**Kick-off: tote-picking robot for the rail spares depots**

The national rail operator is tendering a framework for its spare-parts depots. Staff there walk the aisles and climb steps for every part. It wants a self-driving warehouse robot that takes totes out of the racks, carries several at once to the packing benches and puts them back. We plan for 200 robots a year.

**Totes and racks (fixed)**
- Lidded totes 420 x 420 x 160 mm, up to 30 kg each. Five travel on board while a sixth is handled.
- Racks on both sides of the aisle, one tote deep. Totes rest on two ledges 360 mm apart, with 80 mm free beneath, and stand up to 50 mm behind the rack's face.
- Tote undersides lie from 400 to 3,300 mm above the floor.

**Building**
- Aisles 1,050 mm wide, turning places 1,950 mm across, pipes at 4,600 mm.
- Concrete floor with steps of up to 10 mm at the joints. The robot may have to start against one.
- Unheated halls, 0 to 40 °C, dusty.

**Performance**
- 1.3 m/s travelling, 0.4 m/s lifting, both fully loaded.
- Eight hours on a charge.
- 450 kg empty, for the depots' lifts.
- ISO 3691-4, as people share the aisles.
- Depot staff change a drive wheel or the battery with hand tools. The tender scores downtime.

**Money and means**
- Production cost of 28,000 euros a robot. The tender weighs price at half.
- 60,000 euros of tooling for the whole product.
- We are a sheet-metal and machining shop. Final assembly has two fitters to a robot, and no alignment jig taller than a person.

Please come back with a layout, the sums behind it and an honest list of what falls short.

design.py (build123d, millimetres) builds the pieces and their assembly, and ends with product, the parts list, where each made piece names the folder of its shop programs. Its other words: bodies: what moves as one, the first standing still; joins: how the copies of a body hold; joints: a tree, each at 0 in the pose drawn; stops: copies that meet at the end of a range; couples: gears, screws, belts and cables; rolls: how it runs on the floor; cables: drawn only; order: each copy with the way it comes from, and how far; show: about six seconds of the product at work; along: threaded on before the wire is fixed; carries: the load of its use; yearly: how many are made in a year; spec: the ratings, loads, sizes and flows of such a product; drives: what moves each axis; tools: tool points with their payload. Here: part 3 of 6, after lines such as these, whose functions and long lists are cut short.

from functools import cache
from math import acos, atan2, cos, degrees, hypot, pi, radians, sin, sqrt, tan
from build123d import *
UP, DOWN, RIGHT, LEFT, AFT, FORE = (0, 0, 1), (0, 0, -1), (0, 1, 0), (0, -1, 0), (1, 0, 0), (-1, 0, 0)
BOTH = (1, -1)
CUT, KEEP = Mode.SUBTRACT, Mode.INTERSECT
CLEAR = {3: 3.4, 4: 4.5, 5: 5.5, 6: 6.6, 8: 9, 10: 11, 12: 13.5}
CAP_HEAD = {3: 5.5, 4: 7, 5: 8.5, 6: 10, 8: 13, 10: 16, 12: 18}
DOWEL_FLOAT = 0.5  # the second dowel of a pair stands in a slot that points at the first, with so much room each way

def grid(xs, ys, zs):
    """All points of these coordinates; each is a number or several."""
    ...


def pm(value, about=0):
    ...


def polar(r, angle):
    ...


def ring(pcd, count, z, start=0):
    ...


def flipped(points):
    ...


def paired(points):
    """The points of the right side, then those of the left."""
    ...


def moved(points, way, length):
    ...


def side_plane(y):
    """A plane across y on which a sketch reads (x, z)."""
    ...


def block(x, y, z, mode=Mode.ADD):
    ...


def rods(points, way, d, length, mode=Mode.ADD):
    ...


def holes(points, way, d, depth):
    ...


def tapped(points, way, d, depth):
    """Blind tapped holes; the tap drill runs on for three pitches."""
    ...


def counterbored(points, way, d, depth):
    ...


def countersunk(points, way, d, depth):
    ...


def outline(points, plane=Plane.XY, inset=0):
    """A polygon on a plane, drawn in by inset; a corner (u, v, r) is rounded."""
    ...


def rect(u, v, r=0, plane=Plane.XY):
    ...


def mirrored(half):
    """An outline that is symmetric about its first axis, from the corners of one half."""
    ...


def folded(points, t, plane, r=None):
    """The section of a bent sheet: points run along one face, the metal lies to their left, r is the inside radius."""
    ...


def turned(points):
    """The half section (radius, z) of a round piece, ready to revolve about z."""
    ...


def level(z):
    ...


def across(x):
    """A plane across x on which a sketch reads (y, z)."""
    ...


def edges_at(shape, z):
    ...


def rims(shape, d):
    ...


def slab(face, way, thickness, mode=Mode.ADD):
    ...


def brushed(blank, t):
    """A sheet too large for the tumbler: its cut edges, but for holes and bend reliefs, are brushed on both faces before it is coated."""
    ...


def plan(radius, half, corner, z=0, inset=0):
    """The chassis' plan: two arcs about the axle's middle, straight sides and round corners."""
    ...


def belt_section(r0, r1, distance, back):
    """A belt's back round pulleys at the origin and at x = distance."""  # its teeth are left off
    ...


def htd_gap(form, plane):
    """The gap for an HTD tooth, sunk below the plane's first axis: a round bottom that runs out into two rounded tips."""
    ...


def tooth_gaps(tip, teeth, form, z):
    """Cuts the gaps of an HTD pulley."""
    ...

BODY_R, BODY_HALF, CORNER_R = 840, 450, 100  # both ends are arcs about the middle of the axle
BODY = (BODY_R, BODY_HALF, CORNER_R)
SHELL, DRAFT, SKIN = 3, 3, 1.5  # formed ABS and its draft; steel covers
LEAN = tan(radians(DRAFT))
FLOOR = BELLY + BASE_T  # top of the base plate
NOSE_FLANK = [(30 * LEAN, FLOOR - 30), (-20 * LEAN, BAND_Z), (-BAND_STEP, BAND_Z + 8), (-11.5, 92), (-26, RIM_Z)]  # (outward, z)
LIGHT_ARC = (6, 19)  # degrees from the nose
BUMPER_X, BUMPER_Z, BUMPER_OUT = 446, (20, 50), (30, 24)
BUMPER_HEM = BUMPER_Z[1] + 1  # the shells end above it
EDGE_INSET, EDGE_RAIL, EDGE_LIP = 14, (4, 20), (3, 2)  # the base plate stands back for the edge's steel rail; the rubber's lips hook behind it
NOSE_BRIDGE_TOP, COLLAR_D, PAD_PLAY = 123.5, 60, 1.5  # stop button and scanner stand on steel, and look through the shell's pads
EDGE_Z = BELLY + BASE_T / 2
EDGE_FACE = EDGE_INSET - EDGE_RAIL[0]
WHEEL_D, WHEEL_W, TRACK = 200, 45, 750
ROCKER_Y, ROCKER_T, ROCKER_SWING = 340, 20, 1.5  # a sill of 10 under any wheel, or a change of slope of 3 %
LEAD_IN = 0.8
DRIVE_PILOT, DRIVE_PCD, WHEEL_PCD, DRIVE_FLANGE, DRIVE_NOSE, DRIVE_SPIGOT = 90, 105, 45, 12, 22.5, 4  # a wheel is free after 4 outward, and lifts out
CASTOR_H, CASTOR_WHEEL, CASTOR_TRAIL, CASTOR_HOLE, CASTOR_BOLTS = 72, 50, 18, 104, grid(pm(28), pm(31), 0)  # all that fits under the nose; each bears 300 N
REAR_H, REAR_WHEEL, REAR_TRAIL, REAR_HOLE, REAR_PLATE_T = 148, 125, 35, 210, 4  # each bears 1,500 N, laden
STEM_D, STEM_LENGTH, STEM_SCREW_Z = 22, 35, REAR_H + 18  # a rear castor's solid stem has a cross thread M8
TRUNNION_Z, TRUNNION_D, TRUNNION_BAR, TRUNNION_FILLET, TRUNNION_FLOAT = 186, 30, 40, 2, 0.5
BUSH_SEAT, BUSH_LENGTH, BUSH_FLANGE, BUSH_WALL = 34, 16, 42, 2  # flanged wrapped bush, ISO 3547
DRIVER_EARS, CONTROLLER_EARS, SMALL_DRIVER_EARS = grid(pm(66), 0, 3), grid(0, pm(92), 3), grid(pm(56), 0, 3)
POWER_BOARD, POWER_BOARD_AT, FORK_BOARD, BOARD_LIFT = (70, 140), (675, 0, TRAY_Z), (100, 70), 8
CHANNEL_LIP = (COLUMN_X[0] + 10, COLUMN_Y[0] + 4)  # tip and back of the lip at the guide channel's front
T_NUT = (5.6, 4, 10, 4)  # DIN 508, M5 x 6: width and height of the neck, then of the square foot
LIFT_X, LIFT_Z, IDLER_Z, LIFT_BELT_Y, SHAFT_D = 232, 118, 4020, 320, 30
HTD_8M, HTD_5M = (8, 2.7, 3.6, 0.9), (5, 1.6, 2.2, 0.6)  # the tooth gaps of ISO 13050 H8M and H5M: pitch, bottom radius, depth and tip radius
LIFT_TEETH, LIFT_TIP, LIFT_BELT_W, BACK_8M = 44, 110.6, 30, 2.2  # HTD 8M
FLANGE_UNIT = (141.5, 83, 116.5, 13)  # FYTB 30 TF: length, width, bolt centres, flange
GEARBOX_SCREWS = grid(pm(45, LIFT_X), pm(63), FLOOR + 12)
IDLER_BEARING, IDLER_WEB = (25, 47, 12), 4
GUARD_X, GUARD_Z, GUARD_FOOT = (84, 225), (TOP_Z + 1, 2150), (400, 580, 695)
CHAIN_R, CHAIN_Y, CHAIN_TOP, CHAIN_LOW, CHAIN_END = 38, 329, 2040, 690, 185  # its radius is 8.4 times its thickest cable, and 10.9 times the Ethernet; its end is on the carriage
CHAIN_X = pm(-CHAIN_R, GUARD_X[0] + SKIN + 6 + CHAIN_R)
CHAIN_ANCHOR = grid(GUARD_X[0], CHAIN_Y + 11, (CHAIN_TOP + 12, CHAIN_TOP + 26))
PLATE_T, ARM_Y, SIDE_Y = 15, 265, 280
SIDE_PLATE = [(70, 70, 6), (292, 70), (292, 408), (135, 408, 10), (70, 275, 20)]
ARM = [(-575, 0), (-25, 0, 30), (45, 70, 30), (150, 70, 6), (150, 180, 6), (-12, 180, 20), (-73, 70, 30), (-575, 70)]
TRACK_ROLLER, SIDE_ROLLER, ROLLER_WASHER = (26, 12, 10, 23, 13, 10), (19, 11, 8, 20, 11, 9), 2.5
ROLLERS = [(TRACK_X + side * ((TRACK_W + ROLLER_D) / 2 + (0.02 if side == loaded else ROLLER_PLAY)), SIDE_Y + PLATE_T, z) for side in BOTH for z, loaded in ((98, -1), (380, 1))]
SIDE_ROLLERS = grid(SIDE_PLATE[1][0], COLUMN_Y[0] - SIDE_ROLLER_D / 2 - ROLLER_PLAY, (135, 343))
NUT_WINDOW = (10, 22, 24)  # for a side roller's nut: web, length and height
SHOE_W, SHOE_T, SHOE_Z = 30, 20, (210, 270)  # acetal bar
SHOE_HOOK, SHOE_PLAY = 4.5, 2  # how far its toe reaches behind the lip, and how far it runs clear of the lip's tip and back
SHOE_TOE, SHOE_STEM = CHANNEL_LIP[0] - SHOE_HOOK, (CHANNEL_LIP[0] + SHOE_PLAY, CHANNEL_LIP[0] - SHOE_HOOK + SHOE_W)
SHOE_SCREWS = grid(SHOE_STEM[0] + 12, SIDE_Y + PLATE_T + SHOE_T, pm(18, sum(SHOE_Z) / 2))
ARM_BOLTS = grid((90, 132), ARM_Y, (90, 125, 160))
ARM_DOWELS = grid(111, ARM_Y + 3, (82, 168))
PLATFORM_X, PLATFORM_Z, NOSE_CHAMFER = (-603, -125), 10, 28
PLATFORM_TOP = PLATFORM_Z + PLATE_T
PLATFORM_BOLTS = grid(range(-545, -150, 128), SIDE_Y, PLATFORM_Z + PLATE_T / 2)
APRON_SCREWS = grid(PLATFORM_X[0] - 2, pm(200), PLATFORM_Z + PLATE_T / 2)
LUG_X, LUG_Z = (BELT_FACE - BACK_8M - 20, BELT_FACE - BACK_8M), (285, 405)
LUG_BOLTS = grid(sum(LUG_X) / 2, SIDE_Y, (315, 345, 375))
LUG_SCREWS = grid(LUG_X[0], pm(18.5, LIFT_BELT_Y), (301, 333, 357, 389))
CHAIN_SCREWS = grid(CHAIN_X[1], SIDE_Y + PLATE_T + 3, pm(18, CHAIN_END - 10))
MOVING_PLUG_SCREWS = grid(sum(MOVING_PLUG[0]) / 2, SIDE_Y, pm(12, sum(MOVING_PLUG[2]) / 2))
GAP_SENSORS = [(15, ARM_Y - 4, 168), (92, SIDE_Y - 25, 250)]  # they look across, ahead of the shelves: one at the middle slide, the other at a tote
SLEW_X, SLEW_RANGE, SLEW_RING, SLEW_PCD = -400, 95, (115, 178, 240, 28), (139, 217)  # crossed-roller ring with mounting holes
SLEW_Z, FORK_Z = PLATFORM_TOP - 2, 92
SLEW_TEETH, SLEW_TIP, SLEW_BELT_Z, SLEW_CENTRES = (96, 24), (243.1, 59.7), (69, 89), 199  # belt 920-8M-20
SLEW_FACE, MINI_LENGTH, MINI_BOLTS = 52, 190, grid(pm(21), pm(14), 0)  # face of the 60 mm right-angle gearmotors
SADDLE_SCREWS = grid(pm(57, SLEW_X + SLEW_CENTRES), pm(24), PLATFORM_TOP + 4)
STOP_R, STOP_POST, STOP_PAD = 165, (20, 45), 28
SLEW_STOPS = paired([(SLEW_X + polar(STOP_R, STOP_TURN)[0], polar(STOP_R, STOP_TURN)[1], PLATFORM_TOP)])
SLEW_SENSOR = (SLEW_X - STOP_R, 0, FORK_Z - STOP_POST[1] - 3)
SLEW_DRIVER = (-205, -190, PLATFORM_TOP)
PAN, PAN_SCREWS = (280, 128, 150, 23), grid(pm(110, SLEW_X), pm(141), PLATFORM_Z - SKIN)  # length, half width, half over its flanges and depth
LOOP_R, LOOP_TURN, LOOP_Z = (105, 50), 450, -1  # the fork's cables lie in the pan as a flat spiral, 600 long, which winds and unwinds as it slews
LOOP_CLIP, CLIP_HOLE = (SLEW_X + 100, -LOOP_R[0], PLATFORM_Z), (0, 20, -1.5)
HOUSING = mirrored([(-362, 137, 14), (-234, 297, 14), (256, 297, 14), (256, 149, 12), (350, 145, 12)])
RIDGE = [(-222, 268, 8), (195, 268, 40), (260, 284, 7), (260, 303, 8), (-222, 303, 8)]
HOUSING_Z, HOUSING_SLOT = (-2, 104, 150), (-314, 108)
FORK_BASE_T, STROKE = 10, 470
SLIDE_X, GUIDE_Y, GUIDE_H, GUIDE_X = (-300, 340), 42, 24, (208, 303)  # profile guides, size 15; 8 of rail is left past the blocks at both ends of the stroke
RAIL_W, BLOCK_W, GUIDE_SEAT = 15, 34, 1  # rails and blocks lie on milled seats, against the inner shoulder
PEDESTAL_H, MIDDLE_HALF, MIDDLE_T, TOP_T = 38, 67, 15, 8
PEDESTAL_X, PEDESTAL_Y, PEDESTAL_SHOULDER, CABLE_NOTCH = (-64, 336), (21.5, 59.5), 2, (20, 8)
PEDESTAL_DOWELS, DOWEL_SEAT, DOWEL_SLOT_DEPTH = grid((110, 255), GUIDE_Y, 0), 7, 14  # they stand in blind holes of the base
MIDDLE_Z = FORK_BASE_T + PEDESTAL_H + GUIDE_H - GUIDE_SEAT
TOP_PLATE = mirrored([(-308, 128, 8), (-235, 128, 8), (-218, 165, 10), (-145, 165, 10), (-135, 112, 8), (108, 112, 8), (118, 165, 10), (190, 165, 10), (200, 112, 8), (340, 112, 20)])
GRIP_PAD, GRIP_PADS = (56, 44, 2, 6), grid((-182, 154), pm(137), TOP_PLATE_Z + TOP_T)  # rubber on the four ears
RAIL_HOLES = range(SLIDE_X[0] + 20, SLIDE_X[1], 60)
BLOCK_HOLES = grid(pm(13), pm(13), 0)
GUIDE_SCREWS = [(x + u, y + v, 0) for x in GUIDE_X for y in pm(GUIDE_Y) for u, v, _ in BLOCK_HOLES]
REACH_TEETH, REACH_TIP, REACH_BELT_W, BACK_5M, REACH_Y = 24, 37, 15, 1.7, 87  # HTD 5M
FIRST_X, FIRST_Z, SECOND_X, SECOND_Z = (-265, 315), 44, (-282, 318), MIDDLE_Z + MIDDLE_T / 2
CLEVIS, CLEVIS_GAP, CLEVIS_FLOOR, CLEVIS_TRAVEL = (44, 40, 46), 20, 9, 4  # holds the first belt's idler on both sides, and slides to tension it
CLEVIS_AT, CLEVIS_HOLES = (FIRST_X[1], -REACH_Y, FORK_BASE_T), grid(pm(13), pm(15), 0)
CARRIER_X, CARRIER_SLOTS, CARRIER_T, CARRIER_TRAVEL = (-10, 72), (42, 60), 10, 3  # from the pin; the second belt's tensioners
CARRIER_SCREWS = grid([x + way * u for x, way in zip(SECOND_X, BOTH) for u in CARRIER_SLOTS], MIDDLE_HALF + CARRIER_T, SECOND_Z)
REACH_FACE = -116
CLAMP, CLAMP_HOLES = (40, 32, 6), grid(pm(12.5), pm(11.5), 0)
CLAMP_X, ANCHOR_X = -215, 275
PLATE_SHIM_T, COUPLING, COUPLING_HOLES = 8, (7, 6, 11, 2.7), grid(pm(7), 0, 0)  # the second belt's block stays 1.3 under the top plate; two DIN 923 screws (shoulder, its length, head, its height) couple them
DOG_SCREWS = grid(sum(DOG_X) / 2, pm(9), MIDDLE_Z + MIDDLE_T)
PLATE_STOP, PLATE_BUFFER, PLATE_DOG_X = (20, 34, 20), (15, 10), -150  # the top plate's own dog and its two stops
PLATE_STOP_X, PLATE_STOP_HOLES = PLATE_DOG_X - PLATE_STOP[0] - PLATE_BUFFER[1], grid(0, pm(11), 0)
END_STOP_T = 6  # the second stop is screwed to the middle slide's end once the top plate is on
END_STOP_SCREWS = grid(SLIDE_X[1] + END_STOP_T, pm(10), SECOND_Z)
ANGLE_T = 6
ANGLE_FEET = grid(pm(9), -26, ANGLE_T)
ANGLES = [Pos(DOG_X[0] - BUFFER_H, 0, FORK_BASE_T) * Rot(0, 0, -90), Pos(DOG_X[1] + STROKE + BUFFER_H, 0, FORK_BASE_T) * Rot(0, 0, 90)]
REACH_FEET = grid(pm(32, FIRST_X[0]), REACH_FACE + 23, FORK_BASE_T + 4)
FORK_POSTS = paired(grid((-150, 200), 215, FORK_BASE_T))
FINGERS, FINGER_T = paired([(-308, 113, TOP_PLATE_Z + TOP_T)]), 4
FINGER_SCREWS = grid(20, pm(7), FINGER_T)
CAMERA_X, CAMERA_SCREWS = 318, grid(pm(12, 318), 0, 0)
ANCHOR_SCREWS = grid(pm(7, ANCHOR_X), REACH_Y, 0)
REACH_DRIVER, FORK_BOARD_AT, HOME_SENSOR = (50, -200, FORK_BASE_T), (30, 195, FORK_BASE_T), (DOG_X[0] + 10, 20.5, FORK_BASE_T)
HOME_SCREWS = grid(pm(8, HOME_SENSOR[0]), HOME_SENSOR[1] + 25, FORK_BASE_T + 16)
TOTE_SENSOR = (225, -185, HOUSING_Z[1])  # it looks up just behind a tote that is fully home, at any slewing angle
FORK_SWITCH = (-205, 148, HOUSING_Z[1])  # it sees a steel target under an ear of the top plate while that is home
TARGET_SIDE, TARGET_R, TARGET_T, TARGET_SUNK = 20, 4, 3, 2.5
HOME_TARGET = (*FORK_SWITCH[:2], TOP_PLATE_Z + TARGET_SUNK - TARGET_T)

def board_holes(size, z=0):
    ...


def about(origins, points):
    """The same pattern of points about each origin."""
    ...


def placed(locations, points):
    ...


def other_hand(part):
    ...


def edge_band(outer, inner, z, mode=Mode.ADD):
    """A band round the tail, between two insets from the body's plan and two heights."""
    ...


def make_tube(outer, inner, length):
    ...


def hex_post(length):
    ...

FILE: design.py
# ---------------------------------------------------------------- carriage
@cache
def side_plate():
    outer, (web, length, height) = SIDE_Y + PLATE_T, NUT_WINDOW
    with BuildPart() as plate:
        slab(outline(SIDE_PLATE, side_plane(SIDE_Y)), RIGHT, PLATE_T)
        slab([rect((x - web - length, x - web), pm(height / 2, z), 3, side_plane(SIDE_Y)) for x, _, z in SIDE_ROLLERS], RIGHT, PLATE_T, CUT)
        holes(ROLLERS, LEFT, TRACK_ROLLER[4], PLATE_T)
        holes(SIDE_ROLLERS, FORE, SIDE_ROLLER[4], web)
        holes(moved(SHOE_SCREWS, LEFT, SHOE_T), LEFT, 5, PLATE_T)
        holes(moved(CHAIN_SCREWS, LEFT, 3), LEFT, 4, PLATE_T)
        holes(MOVING_PLUG_SCREWS, RIGHT, CLEAR[4], PLATE_T)
        holes([(x, outer, z) for x, _, z in ARM_BOLTS], LEFT, 8, PLATE_T)
        holes([(x, outer, z) for x, _, z in ARM_DOWELS], LEFT, 6, PLATE_T)
        counterbored(LUG_BOLTS, RIGHT, 8, PLATE_T)
    return plate.part


@cache
def make_right_side_plate():
    with BuildPart() as plate:
        add(side_plate())
        holes([(x, SIDE_Y, z) for x, _, z in GAP_SENSORS[1:]], RIGHT, 12, PLATE_T)
    return plate.part


@cache
def make_left_side_plate():
    return other_hand(side_plate())


def arm_slot():
    x, _, z = ARM_DOWELS[1]
    return rect(pm(3, x), pm(3 + DOWEL_FLOAT, z), 3, side_plane(ARM_Y))


@cache
def carriage_arm():
    with BuildPart() as arm:
        slab(outline(ARM, side_plane(ARM_Y)), RIGHT, PLATE_T)
        counterbored(ARM_BOLTS, RIGHT, 8, PLATE_T)
        holes([(x, ARM_Y, z) for x, _, z in ARM_DOWELS[:1]], RIGHT, 6, PLATE_T)
        holes(PLATFORM_BOLTS, LEFT, CLEAR[8], PLATE_T)
    return arm.part


@cache
def right_arm_blank():
    with BuildPart() as arm:
        add(carriage_arm())
        holes(GAP_SENSORS[:1], RIGHT, 12, PLATE_T + 5)
    return arm.part


def slotted_arm(blank):
    with BuildPart() as arm:
        add(blank)
        slab(arm_slot(), RIGHT, PLATE_T, CUT)
    return arm.part


@cache
def make_right_carriage_arm():
    return slotted_arm(right_arm_blank())


@cache
def make_left_carriage_arm():
    return other_hand(slotted_arm(carriage_arm()))


PLATFORM = mirrored([(PLATFORM_X[0], ARM_Y - NOSE_CHAMFER + 6), (ARM[0][0] - 6, ARM_Y), (PLATFORM_X[1], ARM_Y, 5)])
PLATFORM_WINDOWS = [((SLEW_X + SLEW_CENTRES - 35, SLEW_X + SLEW_CENTRES + 35), (-36, 232)), ((-560, -300), (190, 235)), ((-560, -300), (-235, -190))]
RING_SCREWS = about([(SLEW_X, 0, 0)], ring(SLEW_PCD[1], 12, SLEW_Z + SLEW_RING[3], 15))
HUB_HOLES = ring(SLEW_PCD[0], 12, FORK_BASE_T, 15)  # the inner ring's threads; eight are used
HUB_SCREWS, PEDESTAL_BOLTS = HUB_HOLES[2:4] + HUB_HOLES[8:10], HUB_HOLES[1::3]


@cache
def make_platform():
    down = lambda points: [(x, y, PLATFORM_TOP) for x, y, _ in points]
    with BuildPart() as platform:
        slab(outline(PLATFORM, level(PLATFORM_Z)), UP, PLATE_T)
        for x, y in PLATFORM_WINDOWS:
            slab(rect(x, y, 8, level(PLATFORM_Z)), UP, PLATE_T, CUT)
        holes([(SLEW_X, 0, PLATFORM_TOP)], DOWN, SLEW_RING[1] + 10, PLATE_T)
        holes([(SLEW_X, 0, PLATFORM_TOP)], DOWN, SLEW_RING[2] + 0.1, PLATFORM_TOP - SLEW_Z)
        chamfer([e for e in rims(platform.part, SLEW_RING[2] + 0.1) if e.center().Z > SLEW_Z + 1], LEAD_IN)
        holes(down(RING_SCREWS), DOWN, 8, PLATE_T)
        holes(SLEW_STOPS, DOWN, CLEAR[8], PLATE_T)
        holes(down(SADDLE_SCREWS), DOWN, 6, PLATE_T)
        holes(down(about([SLEW_DRIVER], SMALL_DRIVER_EARS) + PAN_SCREWS + about([LOOP_CLIP], [CLIP_HOLE])), DOWN, 4, PLATE_T)
        holes(down([SLEW_SENSOR]), DOWN, 12, PLATE_T)
        tapped(moved(PLATFORM_BOLTS, LEFT, PLATE_T), LEFT, 8, 18)
        tapped(flipped(moved(PLATFORM_BOLTS, LEFT, PLATE_T)), RIGHT, 8, 18)
        tapped(moved(APRON_SCREWS, AFT, 2), AFT, 5, 12)
    return platform.part


@cache
def cable_pan_blank():
    """It hangs under the platform, at z = 0, and is open fore and aft."""
    length, half, rim, depth = PAN
    with BuildPart() as pan:
        slab(folded([(rim, 0), (half, 0), (half, -depth), (-half, -depth), (-half, 0), (-rim, 0)], SKIN, across(-length / 2), 2), AFT, length)
        holes([(x - SLEW_X, y, 0) for x, y, _ in PAN_SCREWS], DOWN, CLEAR[4], SKIN)
    return pan.part


@cache
def make_cable_pan():
    return brushed(cable_pan_blank(), SKIN)


@cache
def apron_blank():
    x, y, tip = PLATFORM_X[0], SIDE_Y - 2, ARM[0][0] - 1
    with BuildPart() as apron:
        slab(folded([(tip, -y), (x, NOSE_CHAMFER - 1 - y), (x, y - NOSE_CHAMFER + 1), (tip, y)], 2, Plane.XY), UP, ARM[-1][1])
        holes(APRON_SCREWS, AFT, CLEAR[5], 2)
    return apron.part


@cache
def make_carriage_apron():
    return brushed(apron_blank(), 2)


@cache
def make_guide_shoe():
    """The column's lip runs in its rebate; z = 0 is its middle."""
    face, mid, ends = SIDE_Y + PLATE_T, sum(SHOE_Z) / 2, pm((SHOE_Z[1] - SHOE_Z[0]) / 2)
    with BuildPart() as shoe:
        block((SHOE_TOE, SHOE_STEM[1]), (face, face + SHOE_T), ends)
        block((SHOE_TOE, SHOE_STEM[0]), (face, CHANNEL_LIP[1] + SHOE_PLAY), ends, CUT)
        counterbored(moved(SHOE_SCREWS, DOWN, mid), LEFT, 5, SHOE_T)
    return shoe.part


@cache
def make_belt_lug():
    """Joins a side plate to its belt; z = 0 is its middle, y = 0 the side plate's face."""
    width, mid, face = 2 * (LIFT_BELT_Y - SIDE_Y - PLATE_T), sum(LUG_Z) / 2, SIDE_Y + PLATE_T
    with BuildPart() as lug:
        block(LUG_X, (0, width), (LUG_Z[0] - mid, LUG_Z[1] - mid))
        holes([(x, y - face, z - mid) for x, y, z in LUG_SCREWS], AFT, CLEAR[5], 20)
        tapped([(x, 0, z - mid) for x, _, z in LUG_BOLTS], RIGHT, 8, 16)
    return lug.part


def grooved_plate(size, form):
    """A belt's clamp plate, grooves up at z = 0; x runs along the belt."""
    (length, width, t), pitch = size, form[0]
    count = int(length / pitch)
    block(pm(length / 2), pm(width / 2), (-t, 0))
    slab([Pos((k - (count - 1) / 2) * pitch, 0, 0) * htd_gap(form, side_plane(-width / 2)) for k in range(count)], RIGHT, width, CUT)


LIFT_CLAMP = (120, 49, 10)
LIFT_CLAMP_HOLES = [(z - sum(LUG_Z) / 2, y - LIFT_BELT_Y, 0) for _, y, z in LUG_SCREWS]


@cache
def make_lift_clamp():
    with BuildPart() as clamp:
        grooved_plate(LIFT_CLAMP, HTD_8M)
        holes(LIFT_CLAMP_HOLES, DOWN, 5, LIFT_CLAMP[2])
    return clamp.part


@cache
def make_slew_pulley():
    """96 teeth, HTD 8M. It stands on the bearing's inner ring at z = 0 and carries the fork."""
    top, (low, high) = FORK_Z - SLEW_Z - SLEW_RING[3], (z - SLEW_Z - SLEW_RING[3] for z in pm(-11, sum(SLEW_BELT_Z) / 2))
    pilot, tip = SLEW_RING[0] / 2 - 0.03, SLEW_TIP[0] / 2
    with BuildPart() as pulley:
        revolve(turned([(45, -4), (pilot - 0.8, -4), (pilot, -3.2), (pilot, 0), (84, 0), (84, low), (tip, low), (tip, high), (84, high), (84, top),
                        (54.95, top), (54.95, top + 3.2), (54.15, top + 4), (45, top + 4)]), Axis.Z)
        tooth_gaps(SLEW_TIP[0], SLEW_TEETH[0], HTD_8M, (low, high))
        holes([(x, y, top) for x, y, _ in HUB_SCREWS + PEDESTAL_BOLTS], DOWN, CLEAR[8], top)
    return pulley.part


@cache
def make_motor_saddle():
    """Carries the slewing gearmotor; slots in its feet tension the belt."""
    top = SLEW_FACE - PLATFORM_TOP
    with BuildPart() as saddle:
        slab(folded([(-69, 0), (-36, 0), (-36, top), (36, top), (36, 0), (69, 0)], 4, side_plane(-36), 4), RIGHT, 72)
        holes([(0, 0, top)], UP, 24, 4)
        holes([(v, u, top) for u, v, _ in MINI_BOLTS], UP, CLEAR[5], 4)
        slab([rect(pm(5.5, x - SLEW_X - SLEW_CENTRES), pm(3.3, y), 3.3) for x, y, _ in SADDLE_SCREWS], UP, 4, CUT)
    return saddle.part


@cache
def make_stop_post():
    d, h = STOP_POST
    with BuildPart() as post:
        revolve(turned([(0, 0), (d / 2, 0), (d / 2, h - 1), (d / 2 - 1, h), (0, h)]), Axis.Z)
        tapped([(0, 0, 0)], UP, 8, 18)
        holes([(-d / 2, 0, h - 8)], AFT, 4.5, d)  # for a tommy bar
    return post.part


# ---------------------------------------------------------------- fork
@cache
def housing_form(inset):
    low, deck, ridge = HOUSING_Z
    with BuildPart() as form:
        for corners in (RIDGE, [(x, -y, r) for x, y, r in RIDGE]):  # a 45 degree root runs round the foot of each ridge
            loft([outline(corners, level(deck + 4 + z), z + (deck + 4 - ridge) * LEAN + inset * sqrt(2)) for z in (-9, 1)], ruled=True)
        loft([outline([(x, y, 20) for x, y, _ in HOUSING], level(deck + z), z + 5.5 + inset * sqrt(2)) for z in (-6, 6)], ruled=True, mode=KEEP)
        for corners, top in ((HOUSING, deck), (RIDGE, ridge), ([(x, -y, r) for x, y, r in RIDGE], ridge)):
            add(prism_form(tuple(corners), low - 15, top, inset))
    return form.part


@cache
def prism_form(corners, low, top, inset):
    with BuildPart() as form:
        loft([outline(corners, level(z), inset + (z - top) * LEAN) for z in (low, top - inset)], ruled=True)
        fillet(edges_at(form.part, top - inset), 5 - inset)
    return form.part


def housing_slot():
    return rect((HOUSING_SLOT[0], 500), pm(HOUSING_SLOT[1]), 12, level(HOUSING_Z[0]))


@cache
def make_fork_housing():
    with BuildPart() as housing:
        add(housing_form(0))
        add(housing_form(SHELL), mode=CUT)
        block(pm(400), pm(400), (HOUSING_Z[0], HOUSING_Z[2] + 1), KEEP)
        slab(housing_slot(), UP, HOUSING_Z[2], CUT)
        holes([(x, y, HOUSING_Z[1]) for x, y, _ in FORK_POSTS], DOWN, CLEAR[5], SHELL)
        holes([TOTE_SENSOR, FORK_SWITCH], DOWN, 12.5, SHELL)
    return housing.part


FORK_WINDOWS = [((-115, -40), (150, 270)), ((100, 170), (150, 270)), ((-95, -25), (-270, -190)), ((125, 175), (-270, -150))]


@cache
def fork_base_blank():
    down = lambda points: [(x, y, FORK_BASE_T) for x, y, _ in points]
    with BuildPart() as base:
        slab(outline(HOUSING, inset=SHELL + 2), UP, FORK_BASE_T)
        for x, y in FORK_WINDOWS:
            slab(rect(x, y, 12), UP, FORK_BASE_T, CUT)
        holes([(0, 0, 0)], UP, 110, FORK_BASE_T)
        holes(HUB_SCREWS + PEDESTAL_BOLTS + [(-STOP_R, 0, FORK_BASE_T)], DOWN, CLEAR[8], FORK_BASE_T)
        counterbored(GUIDE_SCREWS + ANCHOR_SCREWS + CAMERA_SCREWS, UP, 4, FORK_BASE_T)
        holes(FORK_POSTS, DOWN, CLEAR[5], FORK_BASE_T)
        holes(down(placed(ANGLES, ANGLE_FEET)), DOWN, 5, FORK_BASE_T)
        holes(down(REACH_FEET), DOWN, 6, FORK_BASE_T)
        holes(down(paired(PEDESTAL_DOWELS)), DOWN, 8, DOWEL_SEAT)
        holes(down(about([REACH_DRIVER], SMALL_DRIVER_EARS) + HOME_SCREWS), DOWN, 4, FORK_BASE_T)
        holes(about([FORK_BOARD_AT], board_holes(FORK_BOARD)), DOWN, 3, FORK_BASE_T)
    return base.part


@cache
def make_fork_base():
    with BuildPart() as base:
        add(fork_base_blank())
        slab([rect(pm(CLEVIS_TRAVEL + 3, x), pm(3, y), 3) for x, y, _ in about([CLEVIS_AT], CLEVIS_HOLES)], UP, FORK_BASE_T, CUT)
    return base.part


def block_seat(start, z):
    """What is milled away for the right-hand blocks, from that x aft."""
    return rect((start, SLIDE_X[1] + 15), (GUIDE_Y - BLOCK_W / 2, GUIDE_Y + BLOCK_W / 2 + 3), 10, level(z))


def rail_seats():
    return [rect((SLIDE_X[0] - 20, SLIDE_X[1] + 12), (side * (GUIDE_Y - RAIL_W / 2), side * (GUIDE_Y + RAIL_W / 2 + 1)), 6) for side in BOTH]


def pedestal_seat():
    return block_seat(PEDESTAL_X[0] - 15, PEDESTAL_H)


def pedestal_slot():
    x, y, _ = PEDESTAL_DOWELS[1]
    return rect(pm(4 + DOWEL_FLOAT, x), pm(4, y), 4)


@cache
def make_right_pedestal():
    """A dowelled beam that takes the guide blocks' moment straight to the slewing bearing; z = 0 is its underside."""
    with BuildPart() as pedestal:
        block(PEDESTAL_X, PEDESTAL_Y, (0, PEDESTAL_H + PEDESTAL_SHOULDER))
        slab(pedestal_seat(), UP, PEDESTAL_SHOULDER, CUT)
        block(pm(CABLE_NOTCH[0] / 2), PEDESTAL_Y, (0, CABLE_NOTCH[1]), CUT)
        holes([p for p in GUIDE_SCREWS if p[1] > 0], UP, CLEAR[4], PEDESTAL_H)
        holes(PEDESTAL_DOWELS[:1], UP, 8, PEDESTAL_H)
        slab(pedestal_slot(), UP, DOWEL_SLOT_DEPTH, CUT)
        counterbored([(x, y, PEDESTAL_H) for x, y, _ in PEDESTAL_BOLTS if y > 0], DOWN, 8, PEDESTAL_H)
    return pedestal.part


@cache
def make_left_pedestal():
    return other_hand(make_right_pedestal())


MIDDLE = [(SLIDE_X[0], MIDDLE_HALF - 3, 5), (SECOND_X[0] + 8, MIDDLE_HALF - 3, 3), (SECOND_X[0] + 14, MIDDLE_HALF, 3), (SECOND_X[1] - 14, MIDDLE_HALF, 3), (SECOND_X[1] - 8, MIDDLE_HALF - 3, 3),
          (SLIDE_X[1], MIDDLE_HALF - 3), (SLIDE_X[1], -MIDDLE_HALF, 3), (CLAMP_X + 24, -MIDDLE_HALF, 9), (CLAMP_X + 24, -104, 5), (CLAMP_X - 24, -104, 5), (CLAMP_X - 24, -MIDDLE_HALF, 9), (SLIDE_X[0], -MIDDLE_HALF, 5)]
PLATE_STOP_SCREWS = about([(PLATE_STOP_X, 0, 0)], PLATE_STOP_HOLES)
PLATE_DOG_SCREWS = about([(PLATE_DOG_X, 0, TOP_T)], PLATE_STOP_HOLES)
COUPLING_SCREWS = about([(CLAMP_X, REACH_Y, TOP_T)], COUPLING_HOLES)


def block_seats():
    seat = block_seat(GUIDE_X[0] - 40, MIDDLE_T - GUIDE_SEAT)
    return [seat, seat.mirror(Plane.XZ)]


@cache
def middle_slide_blank():
    with BuildPart() as slide:
        slab(outline(MIDDLE), UP, MIDDLE_T)
        holes(grid(RAIL_HOLES, pm(GUIDE_Y), 0), UP, 4, MIDDLE_T)
        holes(about([(CLAMP_X, -REACH_Y, 0)], CLAMP_HOLES), UP, CLEAR[4], MIDDLE_T)
        counterbored(GUIDE_SCREWS, UP, 4, MIDDLE_T)
        counterbored(PLATE_STOP_SCREWS, UP, 5, MIDDLE_T)
        counterbored([(x, y, MIDDLE_T) for x, y, _ in DOG_SCREWS], DOWN, 6, MIDDLE_T)
        tapped([(x, MIDDLE_HALF, MIDDLE_T / 2) for x, _, _ in CARRIER_SCREWS], LEFT, 6, 14)
        tapped([(SLIDE_X[1], y, MIDDLE_T / 2) for _, y, _ in END_STOP_SCREWS], FORE, 5, 12)
    return slide.part


@cache
def make_middle_slide():
    with BuildPart() as slide:
        add(middle_slide_blank())
        slab(rail_seats(), UP, GUIDE_SEAT, CUT)
        slab(block_seats(), UP, GUIDE_SEAT, CUT)
    return slide.part


def carrier_slots():
    return [rect(pm(CLEAR[6] / 2 + CARRIER_TRAVEL, x), pm(CLEAR[6] / 2), CLEAR[6] / 2, side_plane(0)) for x in CARRIER_SLOTS]


@cache
def make_idler_carrier():
    """Slides on the middle slide's edge, at y = 0, and so tensions the second belt."""
    with BuildPart() as carrier:
        block(CARRIER_X, (0, CARRIER_T), pm(MIDDLE_T / 2))
        slab(carrier_slots(), RIGHT, CARRIER_T, CUT)
        holes([(0, 0, 0)], RIGHT, 6, CARRIER_T)
    return carrier.part


def clevis_gap():
    return rect(pm(CLEVIS[0] / 2 + 12), pm(CLEVIS_GAP / 2), 8, level(CLEVIS_FLOOR))


@cache
def make_idler_clevis():
    """The pin goes in from outside, and screws into the inner cheek."""
    (length, width, height), z = CLEVIS, FIRST_Z - FORK_BASE_T
    with BuildPart() as clevis:
        block(pm(length / 2), pm(width / 2), (0, height))
        slab(clevis_gap(), UP, height, CUT)
        holes([(0, 0, z)], LEFT, 8, width / 2)
        holes([(0, 0, z)], RIGHT, 6, width / 2)
        tapped(CLEVIS_HOLES, UP, 5, 16)
    return clevis.part


@cache
def make_plate_stop():
    """One on the middle slide carries a buffer; the other, under the top plate, is the dog that meets it."""
    length, width, height = PLATE_STOP
    with BuildPart() as stop:
        block(pm(length / 2), pm(width / 2), (0, height))
        holes(PLATE_STOP_HOLES, UP, 5, height)
        holes([(-length / 2, 0, height / 2)], AFT, 4, length)
    return stop.part


@cache
def make_end_stop():
    """x = 0 lies on the middle slide's end, z = 0 on its underside."""
    _, width, height = PLATE_STOP
    with BuildPart() as stop:
        slab(rect(pm(width / 2), (0, MIDDLE_T + height), 3, across(0)), AFT, END_STOP_T)
        holes([(0, y, z - MIDDLE_Z) for _, y, z in END_STOP_SCREWS], AFT, CLEAR[5], END_STOP_T)
        holes([(0, 0, MIDDLE_T + height / 2)], AFT, 4, END_STOP_T)
    return stop.part


@cache
def top_plate_blank():
    with BuildPart() as plate:
        slab(outline(TOP_PLATE), UP, TOP_T)
        holes(grid(RAIL_HOLES, pm(GUIDE_Y), 0) + [(x, y, 0) for x, y, _ in [*about(FINGERS, FINGER_SCREWS), HOME_TARGET]], UP, 4, TOP_T)
        holes(COUPLING_SCREWS, DOWN, COUPLING[0] + 0.2, TOP_T)
        holes(COUPLING_SCREWS, DOWN, COUPLING[2] + 1, COUPLING[3] + 1)
        countersunk(PLATE_DOG_SCREWS, DOWN, 5, TOP_T)
    return plate.part


def target_outline(play=0):
    return rect(pm(TARGET_SIDE / 2 + play), pm(TARGET_SIDE / 2 + play), TARGET_R + play)


def target_pocket():
    return Pos(*HOME_TARGET[:2]) * target_outline(0.5)


@cache
def make_top_plate():
    with BuildPart() as plate:
        add(top_plate_blank())
        slab(rail_seats(), UP, GUIDE_SEAT, CUT)
        slab(target_pocket(), UP, TARGET_SUNK, CUT)
    return plate.part


@cache
def make_home_target():
    with BuildPart() as target:
        slab(target_outline(), UP, TARGET_T)
        countersunk([(0, 0, 0)], UP, 4, TARGET_T)
    return target.part


@cache
def make_grip_pad():
    length, width, t, r = GRIP_PAD
    with BuildPart() as pad:
        slab(rect(pm(length / 2), pm(width / 2), r), UP, t)
    return pad.part


@cache
def make_finger():
    with BuildPart() as finger:
        slab(folded([(0, 46), (0, 0), (30, 0)], FINGER_T, side_plane(-14)), RIGHT, 28)
        slab(outline([(-14, -1), (14, -1), (14, 46, 8), (-14, 46, 8)], across(-1)), AFT, 40, KEEP)
        holes(FINGER_SCREWS, DOWN, CLEAR[4], FINGER_T)
    return finger.part


def reach_clamp(hole):
    with BuildPart() as clamp:
        grooved_plate(CLAMP, HTD_5M)
        holes(CLAMP_HOLES, DOWN, hole, CLAMP[2])
    return clamp.part


@cache
def make_slide_clamp():
    return reach_clamp(4)


@cache
def make_anchor_clamp():
    return reach_clamp(CLEAR[4])


STRAND = REACH_TIP / 2 + BACK_5M  # from a pulley's axis to the back of its belt


@cache
def make_slide_shim():
    height = MIDDLE_Z - FIRST_Z - STRAND
    with BuildPart() as shim:
        block(pm(CLAMP[0] / 2), pm(CLAMP[1] / 2), (0, height))
        holes(CLAMP_HOLES, UP, CLEAR[4], height)
    return shim.part


@cache
def make_plate_shim():
    """With its clamp it is screwed fast to the second belt before the top plate slides over it."""
    with BuildPart() as shim:
        block(pm(CLAMP[0] / 2), pm(CLAMP[1] / 2 + 1.5), (0, PLATE_SHIM_T))
        countersunk(moved(CLAMP_HOLES, UP, PLATE_SHIM_T), DOWN, 4, PLATE_SHIM_T)
        holes(COUPLING_HOLES, UP, 5, PLATE_SHIM_T)
    return shim.part


@cache
def make_belt_anchor():
    h = SECOND_Z - STRAND - FORK_BASE_T
    with BuildPart() as anchor:
        block(pm(CLAMP[0] / 2), pm(CLAMP[1] / 2), (0, h))
        tapped(moved(CLAMP_HOLES, UP, h), DOWN, 4, 10)
        tapped([(x - ANCHOR_X, 0, 0) for x, _, _ in ANCHOR_SCREWS], UP, 4, 12)
    return anchor.part

@cache
def make_slide_dog():
    with BuildPart() as dog:
        block(pm(10), pm(17.5), (-52, 0))
        tapped([(0, y, 0) for _, y, _ in DOG_SCREWS], DOWN, 6, 14)
    return dog.part


@cache
def make_angle():
    """Holds a buffer on its face at y = 0; the foot points to -y."""
    with BuildPart() as angle:
        slab(folded([(-35, 0), (0, 0), (0, 46)], ANGLE_T, across(-17), 10), AFT, 34)
        holes(ANGLE_FEET, DOWN, CLEAR[5], ANGLE_T)
        holes([(0, 0, FIRST_Z - FORK_BASE_T)], LEFT, 6, ANGLE_T)
    return angle.part


@cache
def make_reach_bracket():
    z = FIRST_Z - FORK_BASE_T
    with BuildPart() as bracket:
        slab(folded([(0, z + 33), (0, 0), (33, 0)], 4, across(-42), 4), AFT, 84)
        holes([(0, 0, z)], RIGHT, 24, 4)
        holes([(u, 0, z + v) for u, v, _ in MINI_BOLTS], RIGHT, CLEAR[5], 4)
        holes([(x - FIRST_X[0], y - REACH_FACE, 0) for x, y, _ in REACH_FEET], UP, CLEAR[6], 4)
    return bracket.part


@cache
def make_housing_post():
    return hex_post(HOUSING_Z[1] - SHELL - FORK_BASE_T)


def make_bearing_spacer():
    return make_tube(31, IDLER_BEARING[0] + 0.2, IDLER_WEB)


def make_axle_washer():
    return make_tube(31, CLEAR[8], 3)


# ---------------------------------------------------------------- bought parts, drawn by their outsides
def hex_socket(across_flats, top, depth):
    slab(outline([polar(across_flats / sqrt(3), 60 * k) for k in range(6)], level(top)), DOWN, depth, CUT)


@cache
def make_cap_screw(d, length):
    with BuildPart() as screw:
        revolve(turned([(0, -length), (d / 2, -length), (d / 2, 0), (CAP_HEAD[d] / 2, 0), (CAP_HEAD[d] / 2, d), (0, d)]), Axis.Z)
        hex_socket(round(0.8 * d * 2) / 2, d, 0.55 * d)
    return screw.part


@cache
def make_button_screw(d, length):
    r, h = {3: 2.85, 4: 3.8, 5: 4.75, 6: 5.25, 8: 7}[d], 0.55 * d
    with BuildPart() as screw:
        revolve(turned([(0, -length), (d / 2, -length), (d / 2, 0), (r, 0), (r, 0.3 * h), (0.5 * r, h), (0, h)]), Axis.Z)
        hex_socket(0.6 * d, h, 0.6 * h)
    return screw.part


@cache
def make_countersunk_screw(d, length):
    with BuildPart() as screw:
        revolve(turned([(0, -length), (d / 2, -length), (d / 2, -0.62 * d), (1.12 * d, 0), (0, 0)]), Axis.Z)
        hex_socket(0.6 * d, 0, 0.4 * d)
    return screw.part


@cache
def make_hex_bolt(d, length, across_flats, height):
    with BuildPart() as bolt:
        slab(outline([polar(across_flats / sqrt(3), 60 * k) for k in range(6)]), UP, height)
        rods([(0, 0, 0)], DOWN, d, length)
    return bolt.part


@cache
def make_pin(d, start, end):
    with BuildPart() as pin:
        rods([(0, 0, start)], UP, d, end - start)
    return pin.part


@cache
def make_steps(*steps):
    """A round part from its steps (diameter, from, to)."""
    with BuildPart() as part:
        for d, start, end in steps:
            rods([(0, 0, start)], UP, d, end - start)
    return part.part


@cache
def make_nut(d, across_flats, height):
    with BuildPart() as nut:
        slab(outline([polar(across_flats / sqrt(3), 60 * k) for k in range(6)]), UP, height)
        holes([(0, 0, 0)], UP, d, height)
    return nut.part


@cache
def make_slot_nut():
    """z = 0 is the shoulders that bear under the slot's lips; it slides along y."""
    neck, high, foot, low = T_NUT
    with BuildPart() as nut:
        block(pm(foot / 2), pm(foot / 2), (-low, 0))
        block(pm(neck / 2), pm(foot / 2), (0, high))
        holes([(0, 0, high)], DOWN, 5, high + low)
    return nut.part


@cache
def make_clinch_nut():
    with BuildPart() as nut:
        revolve(turned([(2.5, -0.9), (3.2, -0.9), (3.2, 0), (4.35, 0), (4.35, 2), (2.5, 2)]), Axis.Z)
    return nut.part


@cache
def make_key(length):
    with BuildPart() as key:
        slab(rect(pm(4), pm(length / 2), 4), UP, 7)
    return key.part


def servo(size, start, end, plane):
    """A servo motor's square body along the plane's z, with the seams of its brake and encoder."""
    cut = size * 0.12
    square = [(i * a, j * b) for i, j in ((1, 1), (-1, 1), (-1, -1), (1, -1)) for a, b in ((size / 2, size / 2 - cut), (size / 2 - cut, size / 2))[::i * j]]
    for a, b, inset in ((0, 0.08, 0), (0.08, 0.58, 1.5), (0.58, 0.82, 0), (0.82, 1, 3)):
        slab(outline(square, plane.offset(start + a * (end - start)), inset), plane.z_dir, (b - a) * (end - start))


@cache
def make_wheel_gearmotor():
    """z = 0 is the mounting face, and z points to the wheel."""
    with BuildPart() as case:
        revolve(turned([(0, -100), (44, -100), (44, -DRIVE_FLANGE), (59, -DRIVE_FLANGE), (59, 0), (DRIVE_PILOT / 2 - 0.02, 0), (DRIVE_PILOT / 2 - 0.02, ROCKER_T),
                        (31.55, ROCKER_T), (31.55, 0.05), (35.05, 0.05), (35.05, -10.05), (0, -10.05)]), Axis.Z)
        servo(80, 100, 270, Plane(origin=(0, 0, 0), x_dir=AFT, z_dir=DOWN))
        rods(grid(35, 0, (-190, -250)), AFT, 20, 18)  # power and encoder plugs
        holes(ring(DRIVE_PCD, 6, 0, 30), DOWN, CLEAR[6], DRIVE_FLANGE)
    return case.part


@cache
def make_wheel_flange():
    with BuildPart() as flange:
        revolve(turned([(0, -10), (35, -10), (35, 0), (31.5, 0), (31.5, DRIVE_NOSE), (12.48, DRIVE_NOSE), (12.48, DRIVE_NOSE + DRIVE_SPIGOT), (0, DRIVE_NOSE + DRIVE_SPIGOT)]), Axis.Z)
        holes(ring(WHEEL_PCD, 6, DRIVE_NOSE), DOWN, 8, 16)
    return flange.part


WHEEL_Z = pm(-WHEEL_W / 2, TRACK / 2 - ROCKER_Y + ROCKER_T / 2)  # from the gearmotor's mounting face


@cache
def make_wheel_hub():
    (z0, z1), rim = WHEEL_Z, WHEEL_D / 2 - 15
    with BuildPart() as hub:
        revolve(turned([(12.5, z0), (rim, z0), (rim, z1), (rim - 10, z1), (rim - 10, DRIVE_NOSE + 12, 5), (12.5, DRIVE_NOSE + 12)]), Axis.Z)
        holes(ring(WHEEL_PCD, 6, DRIVE_NOSE), UP, CLEAR[8], 12)
    return hub.part


@cache
def make_tyre():
    with BuildPart() as tyre:
        revolve(turned([(WHEEL_D / 2 - 15, WHEEL_Z[0]), (WHEEL_D / 2, WHEEL_Z[0], 4), (WHEEL_D / 2, WHEEL_Z[1], 4), (WHEEL_D / 2 - 15, WHEEL_Z[1])]), Axis.Z)
    return tyre.part


@cache
def make_castor_plate():
    with BuildPart() as plate:
        slab(rect(pm(37), pm(40), 9, level(CASTOR_H)), DOWN, 5)
        rods([(0, 0, CASTOR_H - 5)], DOWN, 16, 6)
        rods([(0, 0, CASTOR_H - 11)], DOWN, 30, 3)
        holes(moved(CASTOR_BOLTS, UP, CASTOR_H), DOWN, CLEAR[6], 5)
    return plate.part


@cache
def make_castor_fork():
    axle = (CASTOR_TRAIL, 0, CASTOR_WHEEL / 2)
    with BuildPart() as fork:
        rods([(0, 0, CASTOR_H - 5.05)], DOWN, 48, 13)
        slab(outline([(-15, CASTOR_H - 16), (-10, 35), (CASTOR_TRAIL - 6, 14, 8), (CASTOR_TRAIL + 12, 14, 8), (CASTOR_TRAIL + 12, 35), (22, CASTOR_H - 16)], side_plane(-5)), RIGHT, 10)
        holes([(0, 0, CASTOR_H)], DOWN, 16.1, 12)
        holes([(0, 0, CASTOR_H - 10.95)], DOWN, 30.1, 3.1)
        holes(moved([axle], LEFT, 6), RIGHT, 12.1, 12)
    return fork.part


@cache
def make_twin_wheel(d, half_width, half_gap, axle):
    half = [(d / 2, half_width, 3), (d / 2, half_gap, 2), (axle / 2, half_gap)]
    with BuildPart() as wheel:
        revolve(turned([(0, half_width), *half, *[(p[0], -p[1], *p[2:]) for p in half[::-1]], (0, -half_width)]), Axis.Z)
    return wheel.part


@cache
def make_rear_castor_plate():
    with BuildPart() as plate:
        rods([(0, 0, REAR_H)], UP, STEM_D - 0.04, STEM_LENGTH)
        rods([(0, 0, REAR_H)], DOWN, 60, REAR_PLATE_T)
        rods([(0, 0, REAR_H)], DOWN, 24, 13)
        rods([(0, 0, REAR_H - 13)], DOWN, 50, 4)
        holes([(STEM_D / 2, 0, STEM_SCREW_Z)], FORE, 8, STEM_D)
    return plate.part


@cache
def make_rear_castor_fork():
    axle, crown = (REAR_TRAIL, 0, REAR_WHEEL / 2), REAR_H - REAR_PLATE_T - 0.05
    with BuildPart() as fork:
        rods([(0, 0, crown)], DOWN, 72, 17)
        slab(outline([(-28, crown - 14), (-12, 85), (REAR_TRAIL - 10, 44, 14), (REAR_TRAIL + 20, 44, 14), (REAR_TRAIL + 20, 85), (34, crown - 14)], side_plane(-7)), RIGHT, 14)
        holes([(0, 0, REAR_H)], DOWN, 24.1, 14)
        holes([(0, 0, REAR_H - 12.95)], DOWN, 50.1, 4.1)
        holes(moved([axle], LEFT, 8), RIGHT, 20.1, 16)
    return fork.part


@cache
def make_trunnion_bush():
    """z = 0 is the back of its flange."""
    bore, seat, end = TRUNNION_D / 2, BUSH_SEAT / 2 + 0.02, BUSH_LENGTH - BUSH_WALL
    with BuildPart() as bush:
        revolve(turned([(bore, -BUSH_WALL, 3), (BUSH_FLANGE / 2, -BUSH_WALL), (BUSH_FLANGE / 2, 0), (seat, 0), (seat, end - 1.2), (seat - 0.4, end), (bore, end)]), Axis.Z)
    return bush.part


@cache
def make_lift_gearmotor():
    """The origin lies on the hollow output."""
    foot = FLOOR - LIFT_Z
    with BuildPart() as case:
        slab(rect(pm(62), (foot, 75), 14, side_plane(-50)), RIGHT, 100)
        block(pm(58), pm(75), (foot, foot + 12))
        rods([(0, -55, 0)], RIGHT, 84, 110)
        rods([(0, 0, 75)], UP, 90, 18)
        servo(80, 93, 285, Plane.XY)
        rods(grid(35, 0, (205, 265)), AFT, 20, 18)
        holes([(0, -55, 0)], RIGHT, 45.1, 110)
        holes([(0, -20.05, 0)], RIGHT, 70.1, 40.1)
        holes([(x - LIFT_X, y, foot + 12) for x, y, _ in GEARBOX_SCREWS], DOWN, CLEAR[8], 12)
    return case.part


def keyed_bore(half):
    holes([(0, -half, 0)], RIGHT, SHAFT_D + 0.04, 2 * half)
    block(pm(4.02), pm(half), (0, SHAFT_D / 2 + 3.3), CUT)


@cache
def make_lift_output():
    with BuildPart() as sleeve:
        rods([(0, -57, 0)], RIGHT, 45, 114)
        rods([(0, -20, 0)], RIGHT, 70, 40)
        keyed_bore(57)
    return sleeve.part


@cache
def make_flange_bearing():
    """z = 0 is the face on the plate."""
    length, width, centres, flange = FLANGE_UNIT
    ear = (length - centres) / 2
    lean = (width - 2 * ear) / centres
    x, y = centres / 2 + ear / lean, width / 2 / sqrt(1 - lean ** 2)
    with BuildPart() as housing:
        slab(outline([(-x, 0, ear), (0, -y, width / 2), (x, 0, ear), (0, y, width / 2)]), UP, flange)
        rods([(0, 0, 0)], UP, 76, 30.5)
        holes([(0, 0, 0)], UP, 44.1, 31)
        holes([(0, 0, 9.95)], UP, 54.1, 14.1)
        holes(grid(pm(centres / 2), 0, 0), UP, 11.5, flange)
    return housing.part


@cache
def make_bearing_insert():
    with BuildPart() as insert:
        revolve(turned([(15.01, 2), (22, 2), (22, 10), (27, 10), (27, 24), (22, 24), (22, 42), (15.01, 42)]), Axis.Z)
        holes([(0, 0, 36.5)], AFT, 6, 22)
    return insert.part


@cache
def make_lift_pulley():
    """z = 0 is the middle of the belt; the hub is at -z, the keyway toward +x."""
    half = LIFT_BELT_W / 2 + 1
    with BuildPart() as pulley:
        rods([(0, 0, -half)], UP, LIFT_TIP, 2 * half)
        tooth_gaps(LIFT_TIP, LIFT_TEETH, HTD_8M, pm(half)[::-1])
        rods(grid(0, 0, (half, -half - 1.5)), UP, LIFT_TIP + 9, 1.5)
        rods([(0, 0, -half)], DOWN, 50, 17)
        holes([(0, 0, -40)], UP, SHAFT_D + 0.04, 80)
        block((0, SHAFT_D / 2 + 3.3), pm(4.02), pm(40), CUT)
        holes([(0, 0, -half - 10)], FORE, 6, 26)
    return pulley.part


@cache
def make_belt(r0, r1, distance, back, width):
    with BuildPart() as belt:
        slab(Pos(0, 0, -width / 2) * belt_section(r0, r1, distance, back), UP, width)
    return belt.part


@cache
def make_bearing_ring(outer):
    bore, d, width = IDLER_BEARING
    return make_tube(d, 32.1, width) if outer else make_tube(32, bore, width)


@cache
def make_slew_ring(outer):
    bore, split, d, h = SLEW_RING
    race = lambda play: [(split / 2 + play, 0), (split / 2 + play, h / 2 - 6), (split / 2 + 6 + play, h / 2), (split / 2 + play, h / 2 + 6), (split / 2 + play, h)]
    with BuildPart() as part:
        if outer:
            revolve(turned([*race(0.04), (d / 2, h), (d / 2, 0)]), Axis.Z)
            counterbored([(x - SLEW_X, y, h) for x, y, _ in RING_SCREWS], DOWN, 8, h)
        else:
            revolve(turned([*race(-0.04), (bore / 2, h), (bore / 2, 0)]), Axis.Z)
            holes([(x, y, h) for x, y, _ in HUB_HOLES], DOWN, 8, h)
    return part.part


@cache
def make_mini_gearmotor():
    """A right-angle gearmotor: z = 0 is its face, the motor lies along +x."""
    with BuildPart() as case:
        slab(rect(pm(31), pm(31), 5), DOWN, 62)
        rods([(0, 0, 0)], UP, 23.8, 2)
        servo(60, 31, MINI_LENGTH, Plane(origin=(0, 0, -31), x_dir=RIGHT, z_dir=AFT))
        rods(grid(MINI_LENGTH - 2, pm(13), -31), AFT, 14, 12)
        holes([(0, 0, 2)], DOWN, 14.1, 20)
        holes([(0, 0, -9.95)], DOWN, 24.1, 10.1)
        holes(MINI_BOLTS, DOWN, 5, 10)
    return case.part


@cache
def make_mini_output():
    """The output shaft with its 5 x 5 key."""
    with BuildPart() as shaft:
        revolve(turned([(0, -20), (12, -20), (12, -10), (7, -10), (7, 37), (0, 37)]), Axis.Z)
        block((0, 9), pm(2.5), (10, 35))
    return shaft.part


@cache
def make_keyed_pulley(tip, teeth, form, start, end):
    """z = 0 is the gearmotor's face; the hub, with its set screw, lies toward it."""
    with BuildPart() as pulley:
        rods([(0, 0, start)], UP, tip, end - start)
        tooth_gaps(tip, teeth, form, (start, end))
        rods(grid(0, 0, (start - 1, end)), UP, tip + 5, 1)
        rods([(0, 0, 6)], UP, 27, start - 6)
        holes([(0, 0, 0)], UP, 14.03, 50)
        block((0, 9.3), pm(2.52), (0, 50), CUT)
        holes([(0, 0, 11)], FORE, 4, 14)
    return pulley.part


@cache
def make_reach_idler():
    half = REACH_BELT_W / 2 + 1
    with BuildPart() as idler:
        rods([(0, 0, -half)], UP, REACH_TIP, 2 * half)
        tooth_gaps(REACH_TIP, REACH_TEETH, HTD_5M, (-half, half))
        rods(grid(0, 0, (half, -half - 1.4)), UP, REACH_TIP + 5, 1.4)
        holes([(0, 0, -10)], UP, 8.05, 20)
    return idler.part


@cache
def make_shoulder_screw(length):
    with BuildPart() as screw:
        add(make_steps((6, -11, 0), (8, 0, length), (13, length, length + 5.5)))
        hex_socket(4, length + 5.5, 3)
    return screw.part


@cache
def make_coupling_screw():
    shoulder, length, head, height = COUPLING
    with BuildPart() as screw:
        add(make_steps((5, -7, 0), (shoulder, 0, length), (head, length, length + height)))
        block(pm(head), pm(0.6), (length + height / 2, length + height), CUT)
    return screw.part


@cache
def make_cam_follower(d, width, thread, stud, collar, collar_length):
    with BuildPart() as follower:  # the collar is drawn concentric
        add(make_steps((thread, -stud, 0), (collar, -collar_length, 0), (0.8 * d, 0, 0.6), (d, 0.6, 0.6 + width)))
        hex_socket(4, 0.6 + width, 4)
    return follower.part


def guide_section(play):
    half = [(0, 7.5 + play), (5.5 - play, 7.5 + play), (7.5, 5.5 + 2 * play), (9.5 + play, 7.5 + play), (12.5 + play, 7.5 + play)]
    return outline([(y, z) for z, y in mirrored(half)], across(SLIDE_X[0]))


@cache
def make_guide_rail():
    """It stands on its mounting face at z = 0."""
    with BuildPart() as rail:
        slab(guide_section(0), AFT, SLIDE_X[1] - SLIDE_X[0])
        holes(grid(RAIL_HOLES, 0, 12.5), DOWN, CLEAR[4], 12.5)
        holes(grid(RAIL_HOLES, 0, 12.5), DOWN, 7.5, 5.3)
    return rail.part


@cache
def make_guide_block():
    """In the rail's frame; its own mounting face is at z = 24."""
    with BuildPart() as part:
        block(pm(28.5), pm(17), (4.5, GUIDE_H))
        slab(guide_section(0.03), AFT, 400, CUT)
        holes(moved(BLOCK_HOLES, UP, GUIDE_H), DOWN, 4, 7)
    return part.part


def chain_link(x, top):
    """The end link of the energy chain, which also grips its cables."""
    block(pm(5, x), pm(9.5, CHAIN_Y), (top - 20, top))
    block(pm(3.5, x), pm(7.5, CHAIN_Y), (top - 20, top), CUT)


@cache
def make_fixed_chain_end():
    with BuildPart() as end:
        block((GUARD_X[0] + SKIN, CHAIN_X[0] - 1), (CHAIN_Y + 7.5, CHAIN_Y + 16), (CHAIN_TOP - 20, CHAIN_TOP + 34))
        chain_link(CHAIN_X[0], CHAIN_TOP)
        holes(CHAIN_ANCHOR, AFT, 4, 8)
    return end.part


@cache
def make_moving_chain_end():
    x, face, _ = CHAIN_SCREWS[0]
    with BuildPart() as end:
        block(pm(5, x), (face - 3, face), pm(25, CHAIN_END - 10))
        block(pm(5, x), (face, CHAIN_Y), (CHAIN_END - 20, CHAIN_END))
        chain_link(x, CHAIN_END)
        holes(CHAIN_SCREWS, LEFT, CLEAR[4], 3)
    return end.part


def make_left_fixed_chain_end():
    return other_hand(make_fixed_chain_end())


def make_left_moving_chain_end():
    return other_hand(make_moving_chain_end())


@cache
def make_chain_plug(box, screws, way):
    """A block of sockets where the chain's cables end; z = 0 is its middle, and the left one is the same piece turned over."""
    x, y, z = box
    with BuildPart() as plug:
        slab(rect(x, pm((z[1] - z[0]) / 2), 3, side_plane(y[0])), RIGHT, y[1] - y[0])
        holes(screws, way, 4, 8)
    return plug.part


@cache
def make_cable_clip():
    """Its tab lies against the face at z = 0."""
    with BuildPart() as clip:
        rods([(-6, 0, LOOP_Z - PLATFORM_Z)], AFT, 21, 12)
        block(pm(6), (0, CLIP_HOLE[1] + 6), (CLIP_HOLE[2], 0))
        holes([(-6, 0, LOOP_Z - PLATFORM_Z)], AFT, 17, 12)
        holes([CLIP_HOLE], UP, CLEAR[4], 2)
    return clip.part


@cache
def make_safety_edge():
    (ends, flanks), rail, (lip, hook) = BUMPER_OUT, pm(-EDGE_RAIL[1] / 2, EDGE_Z), EDGE_LIP
    with BuildPart() as edge:  # its chamber and contact strip are left off
        slab(plan(BODY_R + ends, BODY_HALF + flanks, CORNER_R + flanks, BUMPER_Z[0]), UP, BUMPER_Z[1] - BUMPER_Z[0])
        fillet(edges_at(edge.part, BUMPER_Z[0]), 12)
        fillet(edges_at(edge.part, BUMPER_Z[1]), 4)
        slab(plan(*BODY, 0, EDGE_INSET + lip), UP, BUMPER_HEM, CUT)
        block((BUMPER_X, 2 * BODY_R), pm(BODY_R), (0, BUMPER_HEM), KEEP)
        edge_band(EDGE_FACE, EDGE_INSET, rail, CUT)
        edge_band(EDGE_FACE + 1, EDGE_INSET + 2 * lip, (rail[0] + hook, rail[1] - hook), CUT)
    return edge.part


@cache
def make_light_strip():
    (u0, z0), (u1, z1) = NOSE_FLANK[3:]
    a, b = Vector(BODY_R + u0, z0), Vector(BODY_R + u1, z1)
    along = (b - a).normalized()
    out, a, b = Vector(along.Y, -along.X), a + along * 4, b - along * 5
    with BuildPart() as strip:
        revolve(turned([tuple(p)[:2] for p in (a + out * 0.02, a + out * 3, b + out * 3, b + out * 0.02)]), Axis.Z, LIGHT_ARC[1] - LIGHT_ARC[0])
    return strip.part


def make_stop_collar():
    return make_steps((22, -28, 0), (COLLAR_D, 0, 2), (30, 2, 14))
